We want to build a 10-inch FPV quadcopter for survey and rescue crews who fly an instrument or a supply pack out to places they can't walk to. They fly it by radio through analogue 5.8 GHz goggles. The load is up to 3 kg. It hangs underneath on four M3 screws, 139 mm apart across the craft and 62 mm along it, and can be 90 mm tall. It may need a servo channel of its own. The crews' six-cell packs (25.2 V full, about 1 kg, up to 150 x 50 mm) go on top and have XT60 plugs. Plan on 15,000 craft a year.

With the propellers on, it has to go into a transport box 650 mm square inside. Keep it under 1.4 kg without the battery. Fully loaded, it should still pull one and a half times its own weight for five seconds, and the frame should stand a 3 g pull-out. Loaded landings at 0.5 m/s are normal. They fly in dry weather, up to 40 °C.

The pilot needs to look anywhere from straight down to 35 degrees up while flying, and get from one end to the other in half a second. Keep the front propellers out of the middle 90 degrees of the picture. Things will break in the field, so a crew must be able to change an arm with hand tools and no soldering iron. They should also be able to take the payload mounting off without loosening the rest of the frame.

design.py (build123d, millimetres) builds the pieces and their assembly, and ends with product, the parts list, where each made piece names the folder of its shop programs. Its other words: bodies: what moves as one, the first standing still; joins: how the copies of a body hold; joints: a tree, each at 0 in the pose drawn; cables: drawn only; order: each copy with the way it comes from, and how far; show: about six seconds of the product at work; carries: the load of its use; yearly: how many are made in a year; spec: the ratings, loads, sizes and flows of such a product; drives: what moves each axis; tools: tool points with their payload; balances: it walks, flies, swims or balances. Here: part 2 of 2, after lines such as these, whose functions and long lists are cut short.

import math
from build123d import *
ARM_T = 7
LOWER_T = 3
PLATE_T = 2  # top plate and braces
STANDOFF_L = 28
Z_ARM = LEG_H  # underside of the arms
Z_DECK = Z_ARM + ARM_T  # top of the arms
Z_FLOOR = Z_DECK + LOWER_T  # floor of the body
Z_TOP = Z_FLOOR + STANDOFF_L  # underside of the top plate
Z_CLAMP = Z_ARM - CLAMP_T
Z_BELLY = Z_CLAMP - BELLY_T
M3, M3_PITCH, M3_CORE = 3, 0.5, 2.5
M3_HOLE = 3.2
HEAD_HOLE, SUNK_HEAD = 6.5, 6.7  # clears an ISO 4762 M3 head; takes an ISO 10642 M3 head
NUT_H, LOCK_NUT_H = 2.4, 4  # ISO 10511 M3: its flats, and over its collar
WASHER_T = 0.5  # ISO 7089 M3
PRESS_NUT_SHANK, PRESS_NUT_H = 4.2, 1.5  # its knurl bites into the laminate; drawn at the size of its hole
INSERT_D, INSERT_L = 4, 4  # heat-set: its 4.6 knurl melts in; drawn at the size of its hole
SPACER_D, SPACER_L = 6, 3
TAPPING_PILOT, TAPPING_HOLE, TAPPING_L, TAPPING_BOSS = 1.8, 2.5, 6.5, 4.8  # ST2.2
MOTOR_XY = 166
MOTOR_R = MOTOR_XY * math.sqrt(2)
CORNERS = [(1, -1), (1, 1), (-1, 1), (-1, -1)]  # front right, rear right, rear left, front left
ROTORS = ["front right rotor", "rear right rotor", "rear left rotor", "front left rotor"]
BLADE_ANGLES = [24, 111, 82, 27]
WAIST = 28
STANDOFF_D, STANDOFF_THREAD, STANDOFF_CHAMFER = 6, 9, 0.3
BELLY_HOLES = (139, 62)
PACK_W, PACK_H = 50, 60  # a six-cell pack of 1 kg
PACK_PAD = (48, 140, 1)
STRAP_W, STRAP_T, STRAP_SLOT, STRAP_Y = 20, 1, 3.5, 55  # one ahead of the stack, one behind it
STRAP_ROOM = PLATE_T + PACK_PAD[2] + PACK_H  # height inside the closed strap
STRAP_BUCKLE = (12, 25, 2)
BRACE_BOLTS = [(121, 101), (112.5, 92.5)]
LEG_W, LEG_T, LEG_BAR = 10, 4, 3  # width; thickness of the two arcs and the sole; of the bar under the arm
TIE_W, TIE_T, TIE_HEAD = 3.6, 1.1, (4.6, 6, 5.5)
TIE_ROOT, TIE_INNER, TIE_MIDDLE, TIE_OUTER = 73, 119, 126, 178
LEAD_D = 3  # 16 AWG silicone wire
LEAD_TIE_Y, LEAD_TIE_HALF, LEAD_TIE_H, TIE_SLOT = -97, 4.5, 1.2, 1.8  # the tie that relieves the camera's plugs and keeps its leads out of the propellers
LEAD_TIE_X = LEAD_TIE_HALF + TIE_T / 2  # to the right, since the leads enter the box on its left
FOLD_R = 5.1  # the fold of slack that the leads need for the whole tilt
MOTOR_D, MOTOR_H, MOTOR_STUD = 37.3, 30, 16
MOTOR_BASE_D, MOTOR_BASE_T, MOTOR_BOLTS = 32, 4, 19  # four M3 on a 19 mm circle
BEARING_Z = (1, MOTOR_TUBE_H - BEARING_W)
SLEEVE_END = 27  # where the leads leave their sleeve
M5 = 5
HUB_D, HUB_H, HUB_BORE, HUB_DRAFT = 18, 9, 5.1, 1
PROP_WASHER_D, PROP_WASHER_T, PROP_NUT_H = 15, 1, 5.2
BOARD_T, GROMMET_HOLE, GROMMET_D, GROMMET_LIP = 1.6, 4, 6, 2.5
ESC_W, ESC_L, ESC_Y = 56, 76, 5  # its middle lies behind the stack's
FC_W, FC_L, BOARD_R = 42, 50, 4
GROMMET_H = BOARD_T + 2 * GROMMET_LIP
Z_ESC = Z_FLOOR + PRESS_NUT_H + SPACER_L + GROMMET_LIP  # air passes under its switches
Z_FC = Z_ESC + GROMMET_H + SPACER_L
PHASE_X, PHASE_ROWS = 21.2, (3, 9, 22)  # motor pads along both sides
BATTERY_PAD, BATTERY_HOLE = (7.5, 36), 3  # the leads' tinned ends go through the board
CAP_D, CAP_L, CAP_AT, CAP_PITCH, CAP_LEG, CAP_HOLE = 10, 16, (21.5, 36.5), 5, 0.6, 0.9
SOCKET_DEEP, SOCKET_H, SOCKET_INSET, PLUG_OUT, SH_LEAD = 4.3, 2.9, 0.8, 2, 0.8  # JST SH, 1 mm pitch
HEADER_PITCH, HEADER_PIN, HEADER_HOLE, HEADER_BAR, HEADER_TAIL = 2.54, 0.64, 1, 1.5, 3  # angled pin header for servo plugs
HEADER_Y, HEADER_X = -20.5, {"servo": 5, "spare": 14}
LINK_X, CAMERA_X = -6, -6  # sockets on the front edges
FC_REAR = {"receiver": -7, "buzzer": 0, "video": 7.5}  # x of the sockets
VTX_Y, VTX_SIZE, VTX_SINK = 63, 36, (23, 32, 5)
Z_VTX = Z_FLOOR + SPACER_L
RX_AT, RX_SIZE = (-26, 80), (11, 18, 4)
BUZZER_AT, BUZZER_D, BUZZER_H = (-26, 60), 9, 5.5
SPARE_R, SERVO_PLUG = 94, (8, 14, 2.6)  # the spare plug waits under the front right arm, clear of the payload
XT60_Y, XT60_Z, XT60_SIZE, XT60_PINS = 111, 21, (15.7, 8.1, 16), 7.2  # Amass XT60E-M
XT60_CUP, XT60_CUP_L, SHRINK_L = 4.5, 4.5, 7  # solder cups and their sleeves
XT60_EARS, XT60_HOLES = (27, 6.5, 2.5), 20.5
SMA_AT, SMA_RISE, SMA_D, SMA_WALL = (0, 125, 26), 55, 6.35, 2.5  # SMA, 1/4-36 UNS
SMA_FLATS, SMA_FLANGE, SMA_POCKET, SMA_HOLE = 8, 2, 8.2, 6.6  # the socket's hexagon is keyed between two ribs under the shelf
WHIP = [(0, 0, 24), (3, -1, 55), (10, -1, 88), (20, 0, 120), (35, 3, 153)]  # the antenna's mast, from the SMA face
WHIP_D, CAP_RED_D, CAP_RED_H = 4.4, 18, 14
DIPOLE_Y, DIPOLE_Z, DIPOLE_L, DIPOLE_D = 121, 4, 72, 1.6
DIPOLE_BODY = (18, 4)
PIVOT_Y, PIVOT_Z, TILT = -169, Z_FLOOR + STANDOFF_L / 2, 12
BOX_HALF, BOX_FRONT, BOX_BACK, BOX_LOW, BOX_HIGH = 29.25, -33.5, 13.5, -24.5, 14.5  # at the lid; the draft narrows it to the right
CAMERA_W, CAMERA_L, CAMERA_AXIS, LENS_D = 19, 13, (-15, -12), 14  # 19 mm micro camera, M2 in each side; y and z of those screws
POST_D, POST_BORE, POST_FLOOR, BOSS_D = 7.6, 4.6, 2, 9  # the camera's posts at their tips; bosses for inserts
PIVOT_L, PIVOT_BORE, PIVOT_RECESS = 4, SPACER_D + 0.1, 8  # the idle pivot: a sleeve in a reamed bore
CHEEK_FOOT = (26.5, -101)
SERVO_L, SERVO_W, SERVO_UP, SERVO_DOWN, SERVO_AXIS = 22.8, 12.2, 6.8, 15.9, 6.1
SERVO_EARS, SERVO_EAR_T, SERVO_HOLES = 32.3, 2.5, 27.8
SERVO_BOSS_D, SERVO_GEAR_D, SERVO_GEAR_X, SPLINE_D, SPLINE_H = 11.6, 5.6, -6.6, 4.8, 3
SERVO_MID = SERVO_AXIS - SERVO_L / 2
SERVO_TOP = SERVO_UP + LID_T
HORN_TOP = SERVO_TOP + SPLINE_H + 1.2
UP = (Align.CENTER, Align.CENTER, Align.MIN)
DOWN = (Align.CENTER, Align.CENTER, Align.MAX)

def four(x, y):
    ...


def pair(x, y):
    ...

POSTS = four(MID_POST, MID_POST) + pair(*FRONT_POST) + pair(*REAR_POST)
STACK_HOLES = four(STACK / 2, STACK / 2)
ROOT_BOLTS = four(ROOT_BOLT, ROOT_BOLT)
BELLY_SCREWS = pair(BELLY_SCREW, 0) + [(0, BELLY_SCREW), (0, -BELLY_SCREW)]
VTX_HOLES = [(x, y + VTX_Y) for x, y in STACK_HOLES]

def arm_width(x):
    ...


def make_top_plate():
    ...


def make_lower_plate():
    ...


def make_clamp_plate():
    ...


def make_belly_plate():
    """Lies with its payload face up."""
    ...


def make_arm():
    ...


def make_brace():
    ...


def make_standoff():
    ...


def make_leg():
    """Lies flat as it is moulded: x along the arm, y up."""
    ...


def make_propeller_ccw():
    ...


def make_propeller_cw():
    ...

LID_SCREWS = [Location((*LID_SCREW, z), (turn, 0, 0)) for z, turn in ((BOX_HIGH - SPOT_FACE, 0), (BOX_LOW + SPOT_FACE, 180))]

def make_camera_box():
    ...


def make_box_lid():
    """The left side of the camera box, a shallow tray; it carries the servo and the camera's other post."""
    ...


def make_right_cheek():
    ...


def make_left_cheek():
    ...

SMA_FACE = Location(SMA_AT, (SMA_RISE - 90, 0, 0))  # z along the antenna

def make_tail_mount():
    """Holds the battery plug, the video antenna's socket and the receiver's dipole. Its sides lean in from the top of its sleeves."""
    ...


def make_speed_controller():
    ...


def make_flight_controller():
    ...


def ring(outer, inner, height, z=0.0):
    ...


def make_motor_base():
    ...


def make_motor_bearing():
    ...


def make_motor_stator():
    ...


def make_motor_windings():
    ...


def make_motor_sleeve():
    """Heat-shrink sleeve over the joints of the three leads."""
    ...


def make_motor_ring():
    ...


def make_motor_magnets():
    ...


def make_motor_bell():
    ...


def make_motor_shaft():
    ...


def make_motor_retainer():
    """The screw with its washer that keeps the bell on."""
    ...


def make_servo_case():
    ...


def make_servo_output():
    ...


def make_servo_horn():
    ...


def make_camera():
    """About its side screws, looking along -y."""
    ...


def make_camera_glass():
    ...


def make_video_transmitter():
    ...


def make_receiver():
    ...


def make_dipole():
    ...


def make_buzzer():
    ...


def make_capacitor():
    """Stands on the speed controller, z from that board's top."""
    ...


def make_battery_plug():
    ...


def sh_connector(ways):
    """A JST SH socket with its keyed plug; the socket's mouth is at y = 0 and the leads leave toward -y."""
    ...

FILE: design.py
def make_servo_connector():
    """An angled pin header with a servo plug on it; the pins' tails stand on y = 0 and the lead leaves toward -y."""
    forward = (Align.CENTER, Align.MAX, Align.MIN)
    with BuildPart() as connector:
        with Locations((0, -HEADER_BAR)):
            Box(3 * HEADER_PITCH, HEADER_PITCH, HEADER_PITCH, align=forward)
        with Locations((0, -HEADER_BAR - HEADER_PITCH)):
            Box(*SERVO_PLUG, align=forward)
        with GridLocations(HEADER_PITCH, 0, 3, 1):
            with Locations((0, 0, (HEADER_PITCH - HEADER_PIN) / 2)):
                Box(HEADER_PIN, HEADER_BAR, HEADER_PIN, align=forward)
            with Locations((0, 0, -HEADER_TAIL)):
                Box(HEADER_PIN, HEADER_PIN, HEADER_TAIL + (HEADER_PITCH + HEADER_PIN) / 2, align=UP)
    return connector.part


def make_servo_plug():
    with BuildPart() as plug:
        Box(*SERVO_PLUG, align=DOWN)
        chamfer(plug.edges().filter_by(Axis.Y).group_by(Axis.Z)[0], 0.6)
    return plug.part


def hexagon(across, height, z=0.0):
    with BuildPart() as part:
        with BuildSketch(Plane.XY.offset(z)):
            RegularPolygon(across / 2, 6, major_radius=False)
        extrude(amount=height)
    return part.part


def make_sma_socket():
    flange = hexagon(SMA_FLATS, SMA_FLANGE, -SMA_WALL - SMA_FLANGE)
    with BuildPart() as socket:
        add(flange, rotation=(0, 0, 30))
        with Locations((0, 0, -SMA_WALL)):
            Cylinder(SMA_D / 2, SMA_WALL + 7.5, align=UP)
            Cylinder(1.8, 7, align=DOWN)
    return socket.part


def make_sma_nut():
    blank = hexagon(SMA_FLATS, 1.6)
    with BuildPart() as nut:
        add(blank)
        Hole(SMA_D / 2)
    return nut.part


def make_antenna_plug():
    flats = hexagon(SMA_FLATS, 6, 3)
    with BuildPart() as plug:
        add(flats)
        with Locations((0, 0, 3)):
            Cylinder(3.4, 11, align=UP)
            Cylinder(SMA_D / 2, 4.5, align=UP, mode=Mode.SUBTRACT)
    return plug.part


def whip_path():
    with BuildLine() as path:
        Spline(WHIP, tangents=[(0, 0, 1), Vector(WHIP[-1]) - Vector(WHIP[-2]) + Vector(3, 2, 0)])
    return path.line.edge()


def make_antenna_mast():
    path = whip_path()
    with BuildPart() as mast:
        with BuildSketch(Plane.XY.offset(WHIP[0][2])):
            Circle(WHIP_D / 2)
        sweep(path=path)
        with Locations((0, 0, 14)):
            Cone(3.2, WHIP_D / 2 + 0.3, WHIP[0][2] - 14, align=UP)  # heat-shrink boot
    return mast.part


def make_antenna_cap():
    path = whip_path()
    with BuildPart() as cap:
        with Locations(Plane(path @ 1, z_dir=path % 1)):
            with Locations((0, 0, 4)):
                Cylinder(CAP_RED_D / 2, CAP_RED_H, align=UP)
            fillet(cap.edges().filter_by(GeomType.CIRCLE), 2)
            Cone(WHIP_D / 2 + 0.6, WHIP_D / 2 + 2, 4, align=UP)
    return cap.part


def make_grommet():
    with BuildPart() as grommet:
        Cylinder(GROMMET_D / 2, GROMMET_H, align=UP)
        with BuildSketch(Plane.XY.offset(GROMMET_LIP)):
            Circle(GROMMET_D)
            Circle(GROMMET_HOLE / 2, mode=Mode.SUBTRACT)
        extrude(amount=BOARD_T, mode=Mode.SUBTRACT)
        Cylinder(M3 / 2 + 0.05, GROMMET_H, align=UP, mode=Mode.SUBTRACT)
    return grommet.part


def cable_tie(x, leg):
    """Drawn tight round the arm at x, its three leads and, if leg, the leg's bar; z from the arm's underside, the head at -y."""
    half, leads = arm_width(x - TIE_W / 2) / 2, 1.5 * LEAD_D
    side = [(LEG_W / 2, -LEG_BAR - 0.1)] * leg + [(half, 0), (half, ARM_T), (leads - 0.6, ARM_T + LEAD_D + 0.1)]
    with BuildPart() as tie:
        with BuildSketch(Plane.YZ):
            loop = Polygon(side + [(-y, z) for y, z in reversed(side)], align=None)
            offset(amount=TIE_T)
            add(loop, mode=Mode.SUBTRACT)
        extrude(amount=TIE_W / 2, both=True)
        with BuildSketch(Plane.XZ.offset(half + TIE_T / 2)):
            with Locations((0, ARM_T - TIE_HEAD[2] / 2)):
                RectangleRounded(TIE_HEAD[1], TIE_HEAD[2], 1)
        extrude(amount=TIE_HEAD[0])
    return tie.part


def make_lead_tie():
    """Through two slots in the floor of the body, and round the leads to the nose."""
    with BuildPart() as tie:
        with BuildSketch(Plane.XZ):
            with Locations((0, (LEAD_TIE_H - LOWER_T) / 2)):
                RectangleRounded(2 * (LEAD_TIE_HALF + TIE_T), LOWER_T + LEAD_TIE_H + 2 * TIE_T, TIE_T)
                Rectangle(2 * LEAD_TIE_HALF, LOWER_T + LEAD_TIE_H, mode=Mode.SUBTRACT)
        extrude(amount=TIE_W / 2, both=True)
        with Locations((LEAD_TIE_HALF + TIE_HEAD[0] / 2, 0, 0)):
            Box(*TIE_HEAD, align=UP)
    return tie.part


def make_battery_strap():
    """Closed round the room of a pack; z from the underside of the top plate."""
    with BuildPart() as strap:
        with BuildSketch(Plane.XZ):
            with Locations((0, STRAP_ROOM / 2)):
                RectangleRounded(PACK_W + 2 * STRAP_T, STRAP_ROOM + 2 * STRAP_T, STRAP_T)
                Rectangle(PACK_W, STRAP_ROOM, mode=Mode.SUBTRACT)
        extrude(amount=STRAP_W / 2, both=True)
        with Locations((0, 0, STRAP_ROOM)):
            Box(*STRAP_BUCKLE, align=UP)
    return strap.part


def make_battery_pad():
    with BuildPart() as pad:
        with BuildSketch():
            RectangleRounded(*PACK_PAD[:2], 3)
        extrude(amount=PACK_PAD[2])
    return pad.part


# Standard parts

def screw(d, length, head_d, head_h, key, dome=0.0):
    """A screw with a hexagon socket; its head bears on z = 0."""
    with BuildPart() as part:
        Cylinder(head_d / 2, head_h, align=UP)
        fillet(part.edges().group_by(Axis.Z)[-1], dome or 0.3)
        Cylinder(d / 2, length, align=DOWN)
        with BuildSketch(Plane.XY.offset(head_h)):
            RegularPolygon(key / 2, 6, major_radius=False)
        extrude(amount=-0.6 * head_h, mode=Mode.SUBTRACT)
    return part.part


def cap_screw(length):
    return screw(M3, length, 5.5, 3, 2.5)


def button_screw(length):
    return screw(M3, length, 5.7, 1.65, 2, 1.4)


def sunk_screw(length):
    """ISO 10642 M3; the top of its head lies on z = 0."""
    with BuildPart() as part:
        Cone(M3 / 2, SUNK_HEAD / 2, (SUNK_HEAD - M3) / 2, align=DOWN)
        Cylinder(M3 / 2, length, align=DOWN)
        with BuildSketch():
            RegularPolygon(1, 6, major_radius=False)
        extrude(amount=-1.1, mode=Mode.SUBTRACT)
    return part.part


def pan_screw(d, length, head_d, head_h):
    with BuildPart() as part:
        Cylinder(head_d / 2, head_h, align=UP)
        fillet(part.edges().group_by(Axis.Z)[-1], head_h / 2)
        Cylinder(d / 2, length, align=DOWN)
        with Locations((0, 0, head_h)):
            with PolarLocations(0, 2, angular_range=180):
                Box(d, d / 4, head_h / 2, align=DOWN, mode=Mode.SUBTRACT)
    return part.part


def make_lock_nut():
    """ISO 10511 M3."""
    flats = hexagon(5.5, NUT_H)
    with BuildPart() as nut:
        add(flats)
        Cylinder(2.6, LOCK_NUT_H, align=UP)
        Cylinder(M3 / 2, LOCK_NUT_H, align=UP, mode=Mode.SUBTRACT)
    return nut.part


def make_prop_nut():
    """A low M5 flange nut with a nylon collar."""
    flats = hexagon(8, PROP_NUT_H - 1.2)
    with BuildPart() as nut:
        add(flats)
        Cylinder(5.9, 1, align=UP)
        with Locations((0, 0, 1)):
            Cone(5.9, 4, 0.8, align=UP)
        Cylinder(3.8, PROP_NUT_H, align=UP)
        fillet(nut.edges().group_by(Axis.Z)[-1], 0.8)
        Cylinder(M5 / 2, PROP_NUT_H, align=UP, mode=Mode.SUBTRACT)
    return nut.part


def make_press_nut():
    with BuildPart() as nut:
        Cylinder(3.15, PRESS_NUT_H, align=UP)
        Cylinder(PRESS_NUT_SHANK / 2, 0.9, align=DOWN)
        Hole(M3 / 2)
    return nut.part


# Places

FLIP = Rot(180, 0, 0)
ARMS = [Rot(0, 0, math.degrees(math.atan2(sy, sx))) for sx, sy in CORNERS]  # x runs out along each arm
HANDS = [sx * sy for sx, sy in CORNERS]  # 1: the rotor turns anticlockwise, and the arm lies turned over
MOTORS = [arm * Pos(MOTOR_R, 0, Z_DECK) for arm in ARMS]
BELLS = [Pos(sx * MOTOR_XY, sy * MOTOR_XY, Z_DECK) * Rot(0, 0, angle) for (sx, sy), angle in zip(CORNERS, BLADE_ANGLES)]
MOTOR_SCREWS = [motor * Rot(0, 0, 45 + 90 * k) * Pos(MOTOR_BOLTS / 2, 0, -ARM_T) * FLIP for motor in MOTORS for k in range(4)]
BRACE_HOLES = [place for bolt in BRACE_BOLTS for place in four(*bolt)]
NOSE = Location((0, PIVOT_Y, PIVOT_Z), (-TILT, 0, 0))
SERVO = NOSE * Plane((SERVO_TOP - BOX_HALF, 0, 0), x_dir=(0, 0, 1), z_dir=(-1, 0, 0)).location
HORN = Plane((SERVO_TOP - BOX_HALF, PIVOT_Y, PIVOT_Z), x_dir=(0, 1, 0), z_dir=(-1, 0, 0)).location
CAMERA = NOSE * Pos(0, *CAMERA_AXIS)
RIGHT = Rot(0, 90, 0)
SMA = Pos(0, 0, Z_FLOOR) * SMA_FACE
XT60 = Pos(0, XT60_Y, Z_FLOOR + XT60_Z)
SPARE = ARMS[0] * Pos(SPARE_R, 0, Z_ARM) * Rot(0, 0, -90)
Z_SOCKETS = Z_FC + BOARD_T


def ties(x, turned=(2, 4)):
    """turned: the arms on which the head lies to the left, looking outward."""
    return [arm * Pos(x, 0, Z_ARM) * Rot(0, 0, 180 * (n in turned)) for n, arm in enumerate(ARMS, 1)]


def header(name):
    return Pos(HEADER_X[name], HEADER_Y, Z_SOCKETS)


def rear_socket(name):
    return Pos(FC_REAR[name], FC_L / 2 - SOCKET_INSET, Z_SOCKETS) * Rot(0, 0, 180)


CAMERA_SOCKET = Pos(CAMERA_X, SOCKET_INSET - FC_L / 2, Z_SOCKETS)
ESC_LINK = Pos(LINK_X, ESC_Y + SOCKET_INSET - ESC_L / 2, Z_ESC + BOARD_T)
FC_LINK = Pos(LINK_X, SOCKET_INSET - FC_L / 2, Z_FC) * Rot(0, 180, 0)

if __name__ == "__main__":
    arm, brace, standoff, leg = make_arm(), make_brace(), make_standoff(), make_leg()
    prop_ccw, prop_cw, prop_nut, prop_washer = make_propeller_ccw(), make_propeller_cw(), make_prop_nut(), ring(PROP_WASHER_D, 5.3, PROP_WASHER_T)
    base, bearing, stator, windings, sleeve = make_motor_base(), make_motor_bearing(), make_motor_stator(), make_motor_windings(), make_motor_sleeve()
    flux_ring, magnets, bell, shaft, retainer = make_motor_ring(), make_motor_magnets(), make_motor_bell(), make_motor_shaft(), make_motor_retainer()
    root_tie, inner_tie, middle_tie, outer_tie = cable_tie(TIE_ROOT, False), cable_tie(TIE_INNER, True), cable_tie(TIE_MIDDLE, True), cable_tie(TIE_OUTER, True)
    deck_screw, stack_screw, radio_screw = button_screw(8), button_screw(30), button_screw(12)
    frame_bolt, post_bolt, motor_screw = cap_screw(16), cap_screw(20), cap_screw(10)
    tapping_screw, small_screw, belly_screw = pan_screw(2.2, TAPPING_L, 4.2, 1.8), pan_screw(2, 5, 4, 1.6), sunk_screw(8)
    lock_nut, press_nut, insert = make_lock_nut(), make_press_nut(), ring(INSERT_D, M3, INSERT_L, -INSERT_L)
    grommet, spacer = make_grommet(), ring(SPACER_D, M3_HOLE, SPACER_L)
    link_plug, servo_connector = sh_connector(10), make_servo_connector()
    capacitor, cup_sleeve = make_capacitor(), ring(XT60_CUP + 0.8, XT60_CUP, SHRINK_L, -SHRINK_L)
    battery_strap = make_battery_strap()
    assembly = Compound(children=[
        Pos(0, 0, Z_DECK) * make_lower_plate(),  # Lower plate-1
        Pos(0, 0, Z_TOP) * make_top_plate(),  # Top plate-1
        Pos(0, 0, Z_CLAMP) * make_clamp_plate(),  # Clamp plate-1
        Pos(0, 0, Z_CLAMP) * FLIP * make_belly_plate(),  # Belly plate-1
        *[place * (Pos(0, 0, Z_DECK) * FLIP if hand > 0 else Pos(0, 0, Z_ARM)) * arm for place, hand in zip(ARMS, HANDS)],  # Arm
        *[Location((0, 0, Z_DECK), (0, 0, turn)) * brace for turn in (0, 180)],  # Brace
        *[place * Rot(90, 0, 0) * leg for place in ARMS],  # Leg
        *[Pos(x, y, Z_FLOOR) * standoff for x, y in POSTS],  # Standoff
        *[Pos(x, y, Z_FLOOR) * press_nut for x, y in ROOT_BOLTS + STACK_HOLES],  # Press nut
        *[Pos(x, y, Z_ARM) * press_nut for x, y in BELLY_SCREWS],  # Belly nut
        *[Pos(x, y, Z_BELLY) * FLIP * belly_screw for x, y in BELLY_SCREWS],  # Belly screw
        *[Pos(x, y, Z_CLAMP) * FLIP * frame_bolt for x, y in ROOT_BOLTS],  # Root bolt
        *[Pos(x, y, Z_CLAMP) * FLIP * post_bolt for x, y in POSTS[:4]],  # Standoff bolt
        *[Pos(x, y, Z_TOP + PLATE_T) * deck_screw for x, y in POSTS],  # Top screw
        *[Pos(x, y, Z_DECK) * FLIP * deck_screw for x, y in POSTS[4:] + pair(*CHEEK_FOOT)],  # Floor screw
        *[Pos(x, y, Z_DECK + PLATE_T) * frame_bolt for x, y in BRACE_HOLES],  # Brace bolt
        *[Pos(x, y, Z_ARM) * FLIP * lock_nut for x, y in BRACE_HOLES],  # Brace nut
        *[place * root_tie for place in ties(TIE_ROOT)],  # Root tie
        *[place * inner_tie for place in ties(TIE_INNER, (1, 2, 4))],  # Inner tie
        *[place * middle_tie for place in ties(TIE_MIDDLE, (1, 2, 4))],  # Middle tie
        *[place * outer_tie for place in ties(TIE_OUTER)],  # Outer tie
        Pos(LEAD_TIE_X, LEAD_TIE_Y, Z_FLOOR) * make_lead_tie(),  # Lead tie-1
        Pos(0, 0, Z_TOP + PLATE_T) * make_battery_pad(),  # Battery pad-1
        *[Pos(0, y, Z_TOP) * battery_strap for y in (-STRAP_Y, STRAP_Y)],  # Battery strap
        *[place * base for place in MOTORS],  # Motor base
        *[place * Pos(0, 0, z) * bearing for place in MOTORS for z in BEARING_Z],  # Motor bearing
        *[place * stator for place in MOTORS],  # Motor stator
        *[place * windings for place in MOTORS],  # Motor windings
        *[place * sleeve for place in MOTORS],  # Motor sleeve
        *[place * flux_ring for place in BELLS],  # Motor ring
        *[place * magnets for place in BELLS],  # Motor magnets
        *[place * bell for place in BELLS],  # Motor bell
        *[place * shaft for place in BELLS],  # Motor shaft
        *[place * retainer for place in BELLS],  # Motor retainer
        *[place * motor_screw for place in MOTOR_SCREWS],  # Motor screw
        *[place * Pos(0, 0, MOTOR_H) * prop_cw for place in BELLS[0::2]],  # Propeller CW
        *[place * Pos(0, 0, MOTOR_H) * prop_ccw for place in BELLS[1::2]],  # Propeller CCW
        *[place * Pos(0, 0, MOTOR_H + HUB_H) * prop_washer for place in BELLS],  # Propeller washer
        *[place * Pos(0, 0, MOTOR_H + HUB_H + PROP_WASHER_T) * prop_nut for place in BELLS],  # Propeller nut
        *[Pos(x, y, Z_DECK) * FLIP * stack_screw for x, y in STACK_HOLES],  # Stack screw
        *[Pos(x, y, z - GROMMET_LIP) * grommet for z in (Z_ESC, Z_FC) for x, y in STACK_HOLES],  # Grommet
        *[Pos(x, y, z - GROMMET_LIP - SPACER_L) * spacer for z in (Z_ESC, Z_FC) for x, y in STACK_HOLES],  # Stack spacer
        *[Pos(x, y, Z_SOCKETS + GROMMET_LIP) * lock_nut for x, y in STACK_HOLES],  # Stack lock nut
        Pos(0, 0, Z_ESC) * make_speed_controller(),  # Speed controller-1
        *[Pos(x, y, Z_ESC + BOARD_T) * capacitor for x, y in pair(*CAP_AT)],  # Capacitor
        Pos(0, 0, Z_FC) * make_flight_controller(),  # Flight controller-1
        *[place * link_plug for place in (ESC_LINK, FC_LINK)],  # Ten-way connector
        rear_socket("video") * sh_connector(5),  # Five-way connector-1
        rear_socket("receiver") * sh_connector(4),  # Four-way connector-1
        CAMERA_SOCKET * sh_connector(3),  # Three-way connector-1
        *[header(name) * servo_connector for name in HEADER_X],  # Servo connector
        rear_socket("buzzer") * sh_connector(2),  # Two-way connector-1
        Pos(0, VTX_Y, Z_VTX) * make_video_transmitter(),  # Video transmitter-1
        *[Pos(x, y, Z_FLOOR) * spacer for x, y in VTX_HOLES],  # Radio spacer
        *[Pos(x, y, Z_DECK) * FLIP * radio_screw for x, y in VTX_HOLES],  # Radio screw
        *[Pos(x, y, Z_VTX + BOARD_T) * lock_nut for x, y in VTX_HOLES],  # Radio nut
        Pos(*RX_AT, Z_FLOOR) * make_receiver(),  # Receiver-1
        Pos(*BUZZER_AT, Z_FLOOR) * make_buzzer(),  # Buzzer-1
        SPARE * make_servo_plug(),  # Spare plug-1
        Pos(0, 0, Z_FLOOR) * make_tail_mount(),  # Tail mount-1
        XT60 * make_battery_plug(),  # Battery plug-1
        *[XT60 * Pos(x, y) * cup_sleeve for x, y in pair(XT60_PINS / 2, 0)],  # Cup sleeve
        *[XT60 * Pos(x, y) * FLIP * tapping_screw for x, y in pair(XT60_HOLES / 2, 0)],  # Plug screw
        Pos(0, DIPOLE_Y, Z_FLOOR + DIPOLE_Z) * make_dipole(),  # Dipole-1
        SMA * make_sma_socket(),  # SMA socket-1
        SMA * make_sma_nut(),  # SMA nut-1
        SMA * make_antenna_plug(),  # Antenna plug-1
        SMA * make_antenna_mast(),  # Antenna mast-1
        SMA * make_antenna_cap(),  # Antenna cap-1
        Pos(0, 0, Z_FLOOR) * make_right_cheek(),  # Right cheek-1
        Pos(0, 0, Z_FLOOR) * make_left_cheek(),  # Left cheek-1
        *[Pos(x, y, Z_FLOOR) * FLIP * insert for x, y in pair(*CHEEK_FOOT)],  # Insert
        NOSE * Pos(BOX_HALF, 0, 0) * RIGHT * insert,  # Insert-3
        NOSE * make_camera_box(),  # Camera box-1
        NOSE * make_box_lid(),  # Box lid-1
        *[NOSE * place * tapping_screw for place in LID_SCREWS],  # Lid screw
        CAMERA * make_camera(),  # Camera-1
        CAMERA * make_camera_glass(),  # Camera glass-1
        *[CAMERA * Location((side * (CAMERA_W / 2 + POST_FLOOR), 0, 0), (0, side * 90, 0)) * small_screw for side in (1, -1)],  # Camera screw
        SERVO * make_servo_case(),  # Servo case-1
        *[SERVO * Pos(SERVO_MID + side * SERVO_HOLES / 2, 0, 0) * FLIP * tapping_screw for side in (1, -1)],  # Servo screw
        HORN * make_servo_output(),  # Servo output-1
        HORN * make_servo_horn(),  # Servo horn-1
        HORN * Pos(0, 0, HORN_TOP) * small_screw,  # Spline screw-1
        NOSE * Pos(BOX_HALF, 0, 0) * RIGHT * ring(SPACER_D, M3_HOLE, PIVOT_L),  # Pivot sleeve-1
        NOSE * Pos(BOX_HALF + PIVOT_L, 0, 0) * RIGHT * ring(7, M3_HOLE, WASHER_T),  # Pivot washer-1
        NOSE * Pos(BOX_HALF + PIVOT_L + WASHER_T, 0, 0) * RIGHT * deck_screw,  # Pivot screw-1
    ])


# The product

def copies(name, *numbers):
    return [f"{name}-{n}" for n in numbers]


def upto(name, count):
    return copies(name, *range(1, count + 1))


def thread(male, d, pitch, start, end):
    return {"male": male, "d": d, "pitch": pitch, "from": list(start), "to": list(end)}


def made(folder, material, finish, **more):
    return {"folder": folder, "material": material, "finish": finish, **more}


def bought(name, material, finish, grams, **more):
    return {"bought": name, "material": material, "finish": finish, "grams": grams, **more}


def black(name):
    return {"bought": name, "finish": "blackened steel"}


MOTOR = "brushless outrunner motor 3115, 900 KV, 25.2 V 65 A, shaft 5"
SERVO_NAME = "hobby servo micro 13 g, metal gears, 5 V, 0.18 N m"
CAMERA_NAME = "FPV camera 19 mm, analogue 1200 lines, 5 V 0.6 W"
ANTENNA = "video antenna 5.8 GHz, circular polarised, 170 long, SMA plug"
CARBON, HOUSING, BRACKET = ("phenolic laminate", "#2e3032 plastic"), ("ASA", "#24272b plastic"), ("PA6-GF30", "#24272b plastic")
TIE = bought("cable tie 3.6 x 140, nylon, 180 N", "pa66", "black plastic", 0.4, flexible=True)
SPACER = bought("round spacer M3 x 3, bore 3.2, outside 6, nylon", "pa6", "black plastic", 0.07)
SMA_PITCH = 0.706

pieces = {
    "Lower plate": made("lower_plate", *CARBON),
    "Top plate": made("top_plate", *CARBON),
    "Clamp plate": made("clamp_plate", *CARBON),
    "Belly plate": made("belly_plate", CARBON[0], "#1c1f22 plastic"),
    "Arm": made("arm", *CARBON),
    "Brace": made("brace", *CARBON),
    "Leg": made("leg", "PA6-GF30", "#1e1e1e plastic"),
    "Standoff": made("standoff", "aluminium 6061-T6", "black anodised", threads=[
        thread(False, M3, M3_PITCH, (0, 0, 0), (0, 0, STANDOFF_THREAD)), thread(False, M3, M3_PITCH, (0, 0, STANDOFF_L), (0, 0, STANDOFF_L - STANDOFF_THREAD))]),
    "Camera box": made("camera_box", *HOUSING),
    "Box lid": made("box_lid", *HOUSING),
    "Right cheek": made("right_cheek", *BRACKET),
    "Left cheek": made("left_cheek", *BRACKET),
    "Tail mount": made("tail_mount", *BRACKET),
    "Speed controller": made("speed_controller", "FR4", "black plastic"),
    "Flight controller": made("flight_controller", "FR4", "black plastic"),
    "Propeller CW": bought("propeller 10 x 5 x 3, clockwise, balanced, bore 5", "PA6-GF30", "#33353d plastic", 15),
    "Propeller CCW": bought("propeller 10 x 5 x 3, anticlockwise, balanced, bore 5", "PA6-GF30", "#33353d plastic", 15),
    "Motor base": bought(MOTOR, "aluminium 7075", "black anodised", 12, threads=[
        thread(False, M3, M3_PITCH, (x, y, 0), (x, y, MOTOR_BASE_T)) for x, y in four(MOTOR_BOLTS / math.sqrt(8), MOTOR_BOLTS / math.sqrt(8))]),
    "Motor bearing": bought(MOTOR, "bearing steel", "steel", 1.7),
    "Motor stator": bought(MOTOR, "silicon steel", "#2f5a3c paint", 31),
    "Motor windings": bought(MOTOR, "copper", "copper", 17),
    "Motor sleeve": bought(MOTOR, "polyolefin", "black plastic", 1),
    "Motor ring": bought(MOTOR, "steel", "black paint", 19),
    "Motor magnets": bought(MOTOR, "neodymium N52H", "nickel", 18),
    "Motor bell": bought(MOTOR, "aluminium 7075", "aluminium", 5.5),
    "Motor shaft": bought(MOTOR, "stainless steel 420", "stainless steel", 6.5, threads=[thread(True, M5, 0.8, (0, 0, MOTOR_H), (0, 0, MOTOR_H + MOTOR_STUD))]),
    "Motor retainer": bought(MOTOR, "steel", "blackened steel", 0.6),
    "Servo case": bought(SERVO_NAME, "pa6, glass-filled", "black plastic", 12.7),
    "Servo output": bought(SERVO_NAME, "brass", "brass", 0.7, threads=[thread(False, 2, 0.4, (0, 0, SERVO_TOP + SPLINE_H), (0, 0, SERVO_TOP + SPLINE_H - 4.5))]),
    "Servo horn": bought(SERVO_NAME, "pa66", "black plastic", 0.4),
    "Camera": bought(CAMERA_NAME, "ABS", "black plastic", 8, threads=[thread(False, 2, 0.4, (s * CAMERA_W / 2, 0, 0), (s * (CAMERA_W / 2 - 4), 0, 0)) for s in (1, -1)]),
    "Camera glass": bought(CAMERA_NAME, "glass", "clear", 0.3),
    "Video transmitter": bought("video transmitter module 5.8 GHz with heat sink, 9 V 5 W, holes 30.5", "aluminium on FR4", "aluminium", 18),
    "Receiver": bought("radio receiver module 2.4 GHz, sleeved, 5 V 0.5 W", "FR4", "#1c2a6b plastic", 1.5),
    "Dipole": bought("T dipole antenna 2.4 GHz with U.FL lead", "copper in pvc", "black plastic", 1.5),
    "Buzzer": bought("active buzzer 5 V 30 mA, 9 x 5.5, with leads", "PBT", "black plastic", 0.8),
    "Capacitor": bought("electrolytic capacitor 470 uF 35 V, low ESR, 10 x 16", "aluminium", "black plastic", 2),
    "Battery plug": bought("XT60E-M battery connector, male, with screw ears, 60 A", "pa66 and brass", "#e8b320 plastic", 4),
    "Cup sleeve": bought("heat-shrink sleeve 6.4, 7 long", "polyolefin", "black plastic", 0.05),
    "Spare plug": bought("servo connector, 3-way, 2.54 pitch", "PBT", "black plastic", 0.4),
    "Servo connector": bought("pin header 1x3, 2.54 mm pitch, angled, with servo plug", "PBT", "black plastic", 0.6),
    "Ten-way connector": bought("JST SH connector 10-way, socket with plug", "pa66", "white plastic", 0.35),
    "Five-way connector": bought("JST SH connector 5-way, socket with plug", "pa66", "white plastic", 0.18),
    "Four-way connector": bought("JST SH connector 4-way, socket with plug", "pa66", "white plastic", 0.15),
    "Three-way connector": bought("JST SH connector 3-way, socket with plug", "pa66", "white plastic", 0.12),
    "Two-way connector": bought("JST SH connector 2-way, socket with plug", "pa66", "white plastic", 0.1),
    "SMA socket": bought("SMA bulkhead socket with MMCX pigtail", "brass", "gold", 3, threads=[thread(True, SMA_D, SMA_PITCH, (0, 0, -SMA_WALL), (0, 0, 7.5))]),
    "SMA nut": bought("SMA panel nut 1/4-36", "brass", "gold", 0.3, threads=[thread(False, SMA_D, SMA_PITCH, (0, 0, 0), (0, 0, 1.6))]),
    "Antenna plug": bought(ANTENNA, "brass", "gold", 2.5, threads=[thread(False, SMA_D, SMA_PITCH, (0, 0, 3), (0, 0, 7.5))]),
    "Antenna mast": bought(ANTENNA, "semi-rigid coaxial cable", "black plastic", 7),
    "Antenna cap": bought(ANTENNA, "PC", "#7a1620 plastic", 3),
    "Grommet": bought("damping grommet M3 for a 4 mm hole, silicone", "silicone", "#2a4fa0 rubber", 0.15),
    "Stack spacer": SPACER,
    "Radio spacer": SPACER,
    "Pivot sleeve": bought("aluminium round spacer M3 x 4, plain, outside 6", "aluminium", "plain aluminium", 0.22),
    "Root tie": TIE,
    "Inner tie": TIE,
    "Middle tie": TIE,
    "Outer tie": TIE,
    "Lead tie": TIE,
    "Battery pad": bought("self-adhesive silicone pad 140 x 48 x 1", "silicone", "black rubber", 8),
    "Battery strap": bought("thin hook-and-loop battery strap 20 x 300 x 1, with flat buckle, 100 N", "pa66", "black plastic", 5, flexible=True),
    "Propeller washer": bought("large or penny washer ISO7093 M5, 15 x 1, zinc steel", "steel", "zinc steel", 1.2),
    "Propeller nut": bought("flange lock nut M5 with nylon insert, low, serrated, zinc plated", "steel, class 8", "zinc steel", 2.1, threads=[thread(False, M5, 0.8, (0, 0, 0), (0, 0, PROP_NUT_H))]),
    "Press nut": {"bought": "CLINCH M3"},
    "Belly nut": {"bought": "CLINCH M3"},
    "Insert": {"bought": "INSERT M3x4"},
    "Root bolt": black("ISO4762 M3x16"),
    "Standoff bolt": black("ISO4762 M3x20"),
    "Belly screw": black("ISO10642 M3x8"),
    "Brace bolt": black("ISO4762 M3x16"),
    "Motor screw": black("ISO4762 M3x10"),
    "Top screw": {"bought": "ISO7380 M3x8", "finish": "stainless steel"},
    "Floor screw": {"bought": "ISO7380 M3x8", "finish": "stainless steel"},
    "Pivot screw": black("ISO7380 M3x8"),
    "Stack screw": black("ISO7380 M3x30"),
    "Radio screw": black("ISO7380 M3x12"),
    "Brace nut": black("ISO10511 M3"),
    "Stack lock nut": black("ISO10511 M3"),
    "Radio nut": black("ISO10511 M3"),
    "Pivot washer": black("ISO7089 M3"),
    "Lid screw": black("TAPPING 2.2x6.5"),
    "Servo screw": black("TAPPING 2.2x6.5"),
    "Plug screw": black("TAPPING 2.2x6.5"),
    "Camera screw": black("ISO7045 M2x5"),
    "Spline screw": black("ISO7045 M2x5"),
}

BELL_PARTS = ["Motor ring", "Motor magnets", "Motor bell", "Motor shaft", "Motor retainer"]
TIES = ["Root tie", "Inner tie", "Middle tie", "Outer tie"]
PROPELLERS = ["Propeller CW-1", "Propeller CCW-1", "Propeller CW-2", "Propeller CCW-2"]
FC_CONNECTORS = ["Ten-way connector-2", "Five-way connector-1", "Four-way connector-1", "Three-way connector-1", "Two-way connector-1", *upto("Servo connector", 2)]
ANTENNA_PARTS = ["Antenna plug-1", "Antenna mast-1", "Antenna cap-1"]


def motor(n):
    fixed = ["Motor base", "Motor stator", "Motor windings", "Motor sleeve"]
    return [f"{name}-{n}" for name in fixed + BELL_PARTS] + copies("Motor bearing", 2 * n - 1, 2 * n)


def spot(place, x=0.0, y=0.0, z=0.0):
    return (place * Pos(x, y, z)).position


def way(place, x, y, z):
    return spot(place, x, y, z) - place.position

def wire(d, finish, stations):
    """A wire through stations (body, point, heading); where the heading is None it follows the neighbours."""
    points = [Vector(point) for _, point, _ in stations]
    through = []
    for k, (body, _, heading) in enumerate(stations):
        heading = (points[k + 1] - points[k]).normalized() + (points[k] - points[k - 1]).normalized() if heading is None else Vector(heading)
        through.append([body, [round(v, 2) for v in points[k]], [round(v, 3) for v in heading.normalized()]])
    return {"d": d, "finish": finish, "through": through}


def ribbon(d, colours, stations):
    """Wires side by side along one way."""
    middle, across, rows = wire(d, None, stations)["through"], Vector(1, 0, 0), []
    for body, point, heading in middle:
        across = (across - Vector(heading) * across.dot(Vector(heading))).normalized()
        rows.append((body, Vector(point), heading, across))
    return [wire(d, f"{colour} rubber", [(body, point + across * d * (k - (len(colours) - 1) / 2), heading) for body, point, heading, across in rows])
            for k, colour in enumerate(colours)]


def on_frame(*stations):
    """Stations (x, y, z above the floor of the body) or (x, y, z, heading)."""
    return [("frame", (x, y, Z_FLOOR + z), heading[0] if heading else None) for x, y, z, *heading in stations]


def on_nose(*stations):
    return [("camera", spot(NOSE, x, y, z), way(NOSE, *heading[0]) if heading else None) for x, y, z, *heading in stations]


def plug_end(socket, leaving=True):
    return [("frame", spot(socket, 0, -PLUG_OUT, SOCKET_H / 2), way(socket, 0, -1 if leaving else 1, 0))]


def header_end(name):
    return [("frame", spot(header(name), 0, -HEADER_BAR - HEADER_PITCH - SERVO_PLUG[1], SERVO_PLUG[2] / 2), FORE)]


def slack(aside, drift):
    """Stations under the lead tie and up through two half turns, which pay out no more than the camera takes as it tilts down."""
    x, y, z, slope = LEAD_TIE_X + aside, LEAD_TIE_Y - 3, LEAD_TIE_H / 2, drift / (2 * math.pi)
    fold = [(x + slope * a, y - FOLD_R * math.sin(a), z + 2 * FOLD_R * a / math.pi, (slope / FOLD_R, -math.cos(a), abs(math.sin(a))))
            for a in map(math.radians, (90, 180, 270, 360))]
    return on_frame((x, LEAD_TIE_Y + 20, 10.5), (x, LEAD_TIE_Y + 2, z, FORE), (x, y, z, FORE), *fold)


def motor_lead(sx, sy, k):
    """Lead k (-1, 0, 1) from its pad, round the standoff and out along the arm."""
    def along(r, n, z, straight=False):
        return sx * (r + n) / math.sqrt(2), sy * (r - n) / math.sqrt(2), z, *[(sx, sy, 0)] * straight

    n, low, pad = k * LEAD_D, LEAD_D / 2 - LOWER_T, Z_ESC + BOARD_T + LEAD_D / 2 - Z_FLOOR
    return wire(LEAD_D, "black rubber", on_frame(
        (sx * PHASE_X, sy * PHASE_ROWS[1 - k], pad, (sx, sy * (0.1 if k < 0 else 0.7), 0.1)), along(45, 1.1 * n + 8.2, 8.6), along(59, 1.1 * n + 3.4, 3.2), along(TIE_ROOT - 1, n, low, True),
        *[along(r, n, low, True) for r in (TIE_INNER, TIE_OUTER)], along(MOTOR_R - SLEEVE_END, n, low + 0.4, True)))


def battery_lead(side, *stations):
    """From its pad on the speed controller, over the video transmitter, and round one bend up into its cup."""
    x, cup = side * XT60_PINS / 2, XT60_Z - XT60_CUP_L
    turn = [(x, XT60_Y - BATTERY_BEND * (1 - math.sin(a)), cup - BATTERY_BEND * math.cos(a), (0, math.cos(a), math.sin(a))) for a in map(math.radians, (-48, 0, 45, 90))]
    return on_frame((-side * BATTERY_PAD[0], BATTERY_PAD[1], Z_PAD, AFT), *stations, *turn)


FORE, AFT, RISE, FALL = (0, -1, 0), (0, 1, 0), (0, 0, 1), (0, 0, -1)
SERVO_COLOURS = ["#e07a28", "#b82a1c", "#5a2e18"]
BATTERY_D, BATTERY_BEND = 4.4, 13.8
Z_PAD = Z_ESC + BOARD_T + BATTERY_D / 2 - Z_FLOOR
Z_RADIO = Z_VTX + BOARD_T + 1 - Z_FLOOR

# Supply rails
#   battery  six cells through the XT60, 21.6 V (25.2 V full), 45 A hovering with full payload. The flight controller reads the shunts and limits
#            the sum of the four motors to 60 A steady and 120 A for five seconds (1.9 g with full payload), which the plug and its 12 AWG leads bear.
#            Two capacitors and a 26 V surge clamp lie across it; the switches take 40 V and the converters 60 V
#   9 V      step-down converter on the flight controller, 2 A: video transmitter (0.6 A, five-way lead)
#   5 V      step-down converter on the flight controller, 3 A: servo and spare lead (0.8 A each, servo plugs), camera (0.12 A, three-way), buzzer (two-way)
#   logic    the 5 V rail or USB, each through its own diode, 0.3 A: receiver (0.1 A, four-way) and the flight controller's 3.3 V
#   3.3 V    a regulator on each board: processors, gyro, barometer
#   10 V     step-down converter on the speed controller: gate drivers
# Each motor (33 A at rated torque, 65 A at its peak) has a channel of the speed controller and three 16 AWG leads; it has no brake or encoder.
# The ten-way link carries battery volts and ground on two 1 A contacts each, the current signal and the four throttle signals.
# The radio's arming switch or a lost link stops the motors; pulling the XT60 cuts all power.
# There is no fuse, as is usual on such craft. The battery is the pilot's.
cables = [
    *[motor_lead(sx, sy, k) for sx, sy in CORNERS for k in (-1, 0, 1)],
    wire(BATTERY_D, "red rubber", battery_lead(1, (-4.5, 55, 17, (0.5, 1, 0.3)), (4.5, 74, 16.5, (0.1, 1, -0.4)))),
    wire(BATTERY_D, "black rubber", battery_lead(-1, (4, 54, 12.2, (-0.4, 1, 0)), (-3.5, 75.8, 12.3, (-0.05, 1, 0)))),
    *ribbon(SH_LEAD, ["white"] * 6 + ["black"] * 2 + ["red"] * 2,
            plug_end(ESC_LINK) + on_frame((LINK_X, -37, 12.8, RISE), (LINK_X, -34.2, 15.5, AFT)) + plug_end(FC_LINK, False)),
    *ribbon(1.1, SERVO_COLOURS, header_end("servo") + slack(2, 0)
            + on_frame((4, -108, 20, (-0.5, -1, 0.1)), (-16, -136, 27, FORE)) + on_nose((-9, 11, 21, (0.5, -0.7, -0.4)), (-6.5, 7, 13, FALL), (-6.5, 4, SERVO_AXIS, (0, -0.6, -1)))),
    *ribbon(SH_LEAD, ["#d8b840", "red", "black"], plug_end(CAMERA_SOCKET) + on_frame((CAMERA_X, -38, 19)) + slack(-2, -7) + on_frame((-7, -110, 16, (-0.2, -1, 0.2)))
            + on_nose((-3, 11, 20, (0.3, -0.8, -0.4)), (-0.8, 7, 13, FALL), (1, 3, -2), (2, CAMERA_AXIS[0] + CAMERA_L / 2, CAMERA_AXIS[1] + 2, FORE))),
    *ribbon(1.1, SERVO_COLOURS, header_end("spare") + on_frame((21, -45, 17, (1, 0, -0.5)), (34, -41.5, 11, (1, 0.1, -0.2)), (50, -41, 7), (63, -44, -2), (61, -48, -12), (58, -54, -14))
            + [("frame", spot(SPARE, 0, -SERVO_PLUG[1] / 2, -SERVO_PLUG[2] / 2), way(SPARE, *AFT))]),
    *ribbon(SH_LEAD, ["black", "#d8b840", "white", "red", "black"], plug_end(rear_socket("video")) + on_frame((11, 38, 19.5), (14.8, 50, 15), (14.8, VTX_Y - 6, Z_RADIO - 1, FALL))),
    *ribbon(SH_LEAD, ["white", "#d8b840", "red", "black"], plug_end(rear_socket("receiver"))
            + on_frame((-12, 38, 19), (-20, 50, 17), (RX_AT[0], 62, 11), (RX_AT[0], RX_AT[1] - RX_SIZE[1] / 2, RX_SIZE[2] / 2, AFT))),
    *ribbon(SH_LEAD, ["red", "black"], plug_end(rear_socket("buzzer"))
            + on_frame((-6, 38, 23), (-17, 45, 23), (BUZZER_AT[0], 48, 10), (BUZZER_AT[0], BUZZER_AT[1] - BUZZER_D / 2, 2.5, AFT))),
    wire(1.2, "black rubber", on_frame((RX_AT[0], RX_AT[1] + RX_SIZE[1] / 2, RX_SIZE[2] / 2, AFT), (-20, 100, 1.5), (-6, 108, 1.5), (0, 115.5, DIPOLE_Z, AFT), (0, DIPOLE_Y - DIPOLE_BODY[1] / 2, DIPOLE_Z, AFT))),
    wire(1.8, "white rubber", on_frame((0, VTX_Y + VTX_SINK[1] / 2, Z_RADIO + 0.5, AFT), (0, 104, 7)) + [("frame", spot(SMA, 0, 0, -SMA_WALL - 7), way(SMA, 0, 0, 1))]),
]


def put(names, side=None, travel=40):
    return {"put": names} if side is None else {"put": names, "from": list(side), "travel": travel}


LEFT_SIDE, RIGHT_SIDE, ANTENNA_AXIS = (-1, 0, 0), (1, 0, 0), way(SMA, 0, 0, 1)
BOX_UP, BOX_AFT = way(NOSE, *RISE), way(NOSE, *AFT)

order = [
    put(["Lower plate-1"]),
    put(upto("Press nut", 8), RISE, 10),
    put(upto("Stack screw", 4), FALL),
    *[put([f"Arm-{n}"], way(place, 1, 0, 0), 70) for n, place in enumerate(ARMS, 1)],
    {"group": "clamp plate", "steps": [put(["Clamp plate-1"]), put(upto("Belly nut", 4), RISE, 10)]},
    put(["@clamp plate"], FALL, 20),
    put(upto("Root bolt", 4), FALL),
    put(upto("Standoff", 8), RISE),
    put(upto("Standoff bolt", 4) + upto("Floor screw", 4), FALL),
    put(["Belly plate-1"], FALL, 20),
    put(upto("Belly screw", 4), FALL, 20),
    put(upto("Brace", 2), RISE, 20),
    put(upto("Brace bolt", 8), RISE, 20),
    put(upto("Brace nut", 8), FALL, 20),
    *[put(motor(n), RISE) for n in (1, 2, 3, 4)],
    put(upto("Motor screw", 16), FALL, 20),  # 3 mm into the base, 2.5 short of the windings
    put(upto("Radio screw", 4), FALL, 20),
    put(upto("Radio spacer", 4), RISE, 20),
    put(["Video transmitter-1"], RISE),
    put(upto("Radio nut", 4), RISE, 20),
    {"group": "speed controller", "steps": [
        put(["Speed controller-1"]), put(["Ten-way connector-1", *upto("Capacitor", 2)], RISE, 20), put(copies("Grommet", 1, 2, 3, 4), RISE, 10)]},
    put(upto("Stack spacer", 4), RISE),
    put(["@speed controller"], RISE),  # the motor leads are soldered on now
    put(copies("Stack spacer", 5, 6, 7, 8), RISE),
    {"group": "flight controller", "steps": [
        put(["Flight controller-1"]), put(FC_CONNECTORS[:1], FALL, 10), put(FC_CONNECTORS[1:], RISE, 10), put(copies("Grommet", 5, 6, 7, 8), RISE, 10)]},
    put(["@flight controller"], RISE),
    put(upto("Stack lock nut", 4), RISE, 20),
    put(["Receiver-1", "Buzzer-1"], RISE),
    put(["Spare plug-1"], FALL, 10),
    {"group": "battery plug", "steps": [put(["Battery plug-1"]), put(upto("Cup sleeve", 2), FALL, 10)]},  # its leads are soldered in and sleeved on the bench
    {"group": "tail", "steps": [
        put(["Tail mount-1"]), put(["SMA socket-1"], -ANTENNA_AXIS, 30), put(["SMA nut-1"], ANTENNA_AXIS, 15),
        put(["@battery plug"], FALL), put(upto("Plug screw", 2), FALL, 30), put(["Dipole-1"], FALL, 15)]},
    put(["@tail"], RISE),  # the battery leads are soldered to their pads now, which lie open behind the flight controller
    {"group": "lid", "steps": [
        put(["Box lid-1"]), put(["Servo case-1", "Servo output-1"], RIGHT_SIDE), put(upto("Servo screw", 2), RIGHT_SIDE, 30)]},
    {"group": "right cheek", "steps": [put(["Right cheek-1"]), put(["Insert-1"], FALL, 10)]},
    {"group": "left cheek", "steps": [put(["Left cheek-1"]), put(["Insert-2"], FALL, 10)]},
    {"group": "nose", "steps": [
        put(["Camera box-1"]),
        put(["Insert-3"], RIGHT_SIDE, 10),
        {"put": ["Camera-1", "Camera glass-1"], "path": [list(BOX_AFT * 4.5), [-50, 0, 0]]},
        put(["Camera screw-1"], RIGHT_SIDE),
        put(["@lid"], LEFT_SIDE),
        put(["Camera screw-2"], LEFT_SIDE),
        put(["Lid screw-1"], BOX_UP, 10),
        put(["Lid screw-2"], -BOX_UP, 10),
        put(["@left cheek"], LEFT_SIDE, 20),
        put(["Servo horn-1"], LEFT_SIDE, 10),
        put(["Spline screw-1"], LEFT_SIDE, 10),
        *[put([name], RIGHT_SIDE, 20) for name in ("@right cheek", "Pivot sleeve-1", "Pivot washer-1", "Pivot screw-1")]]},
    put(["@nose"], RISE, 60),
    put(copies("Floor screw", 5, 6), FALL, 20),
    put(upto("Leg", 4), FALL, 20),
    *[{"put": upto(name, 4), "in_place": "tied"} for name in TIES],
    {"put": ["Lead tie-1"], "in_place": "tied"},  # with the camera tilted fully down, and its leads drawn back until they just lie on the box
    put(["Top plate-1"], RISE, 30),
    put(upto("Top screw", 8), RISE, 20),
    put(["Battery pad-1"], RISE, 20),
    {"put": upto("Battery strap", 2), "in_place": "tied"},  # threaded under the top plate from the side; drawn as closed round a pack
    put(ANTENNA_PARTS, ANTENNA_AXIS, 20),
    put(PROPELLERS, RISE, 30),
    put(upto("Propeller washer", 4), RISE, 20),
    put(upto("Propeller nut", 4), RISE, 20),
]

SPIN = {name: 1440 * hand for name, hand in zip(ROTORS, HANDS)}
TILT_UP, TILT_DOWN = 40, 90  # from level
THRUST = 40  # N a rotor at 14,200 rpm
BATTERY, PAYLOAD = 10, 30  # N

product = {
    "name": "10-inch FPV quadcopter",
    "yearly": 15000,
    "pieces": pieces,
    "bodies": {
        "frame": ["Lower plate-1"],
        **{name: [f"{part}-{n}" for part in BELL_PARTS + ["Propeller washer", "Propeller nut"]] + [PROPELLERS[n - 1]] for n, name in enumerate(ROTORS, 1)},
        "camera": ["Camera box-1", "Box lid-1", "Camera-1", "Camera glass-1", "Servo case-1", "Insert-3", "Pivot sleeve-1", "Pivot washer-1", "Pivot screw-1",
                   *upto("Lid screw", 2), *upto("Camera screw", 2), *upto("Servo screw", 2)]},
    "joins": [
        *[[name, "Lower plate-1", "press"] for name in upto("Press nut", 8)],
        *[[name, "Clamp plate-1", "press"] for name in upto("Belly nut", 4)],
        *[[f"{name}-{n}", f"Arm-{n}", "tie"] for name in TIES for n in (1, 2, 3, 4)],
        *[[f"{name}-{n}", f"Leg-{n}", "tie"] for name in TIES[1:] for n in (1, 2, 3, 4)],
        ["Lead tie-1", "Lower plate-1", "tie"],
        *[[name, "Top plate-1", "tie"] for name in upto("Battery strap", 2)],
        ["Battery pad-1", "Top plate-1", "glue"],
        *[[name, "Flight controller-1", "solder"] for name in FC_CONNECTORS],  # each socket is soldered and its plug pulls out; drawn as one
        *[[name, "Speed controller-1", "solder"] for name in ("Ten-way connector-1", *upto("Capacitor", 2))],
        *[[name, "Speed controller-1", "glue"] for name in upto("Capacitor", 2)],  # a bead of silicone round each can's foot
        *[[name, "Lower plate-1", "glue"] for name in ("Receiver-1", "Buzzer-1")],  # double-sided foam tape
        ["Dipole-1", "Tail mount-1", "glue"],
        *[[name, "Battery plug-1", "press"] for name in upto("Cup sleeve", 2)],  # shrunk on
        ["Spare plug-1", "Arm-1", "glue"],  # taped up until it is needed
        ["Servo horn-1", "Left cheek-1", "glue"],  # the pocket takes the torque; epoxy fills its play
        ["Insert-1", "Right cheek-1", "press"], ["Insert-2", "Left cheek-1", "press"], ["Insert-3", "Camera box-1", "press"]],
    "joints": [
        *[{"name": name, "type": "hinge", "on": "frame", "moves": name, "at": list(place.position), "axis": [0, 0, 1]} for name, place in zip(ROTORS, MOTORS)],
        {"name": "camera tilt", "type": "hinge", "on": "frame", "moves": "camera", "at": [0, PIVOT_Y, PIVOT_Z], "axis": [1, 0, 0], "range": [TILT - TILT_UP, TILT + TILT_DOWN]}],
    "drives": [
        *[{"joint": name, "by": [f"Motor stator-{n}", f"Motor magnets-{n}"], "rated": 0.35, "peak": 0.67, "speed": 14200 * 6} for n, name in enumerate(ROTORS, 1)],
        {"joint": "camera tilt", "by": ["Servo output-1", "Servo case-1"], "rated": 0.06, "peak": 0.18, "speed": 600}],
    "tools": [{"on": "Belly plate-1", "at": [0, 0, Z_BELLY], "payload_kg": 3}],
    "balances": True,  # it flies; at rest it stands on its legs
    "cables": cables,
    "order": order,
    "carries": [{"on": ["Top plate-1"], "newtons": BATTERY}, {"on": ["Belly plate-1"], "newtons": PAYLOAD}],
    "show": [
        {"move": {"camera tilt": TILT + TILT_DOWN}, "seconds": 1},
        {"move": {"camera tilt": TILT}, "seconds": 1},
        {"move": {**SPIN, "camera tilt": TILT - TILT_UP}, "seconds": 2, "steady": True},
        {"move": {**{name: 3 * turn for name, turn in SPIN.items()}, "camera tilt": 0}, "seconds": 2.5, "steady": True}],
    "spec": {
        "grams": 1300,
        "volts": 25.2,
        "loads": [  # the frame bears all four rotors at full thrust, which is 3 g on the loaded craft
            *[{"on": f"Motor base-{n}", "newtons": THRUST, "way": [0, 0, 1], "at": list(place.position)} for n, place in enumerate(MOTORS, 1)],
            *[{"on": "Belly plate-1", "newtons": 3 * PAYLOAD / 4, "way": list(FALL), "at": [x, y, Z_BELLY]} for x, y in four(BELLY_HOLES[0] / 2, BELLY_HOLES[1] / 2)],
            {"on": "Top plate-1", "newtons": 3 * BATTERY, "way": list(FALL), "at": [WAIST - 6, 0, Z_TOP + PLATE_T]}]},
}
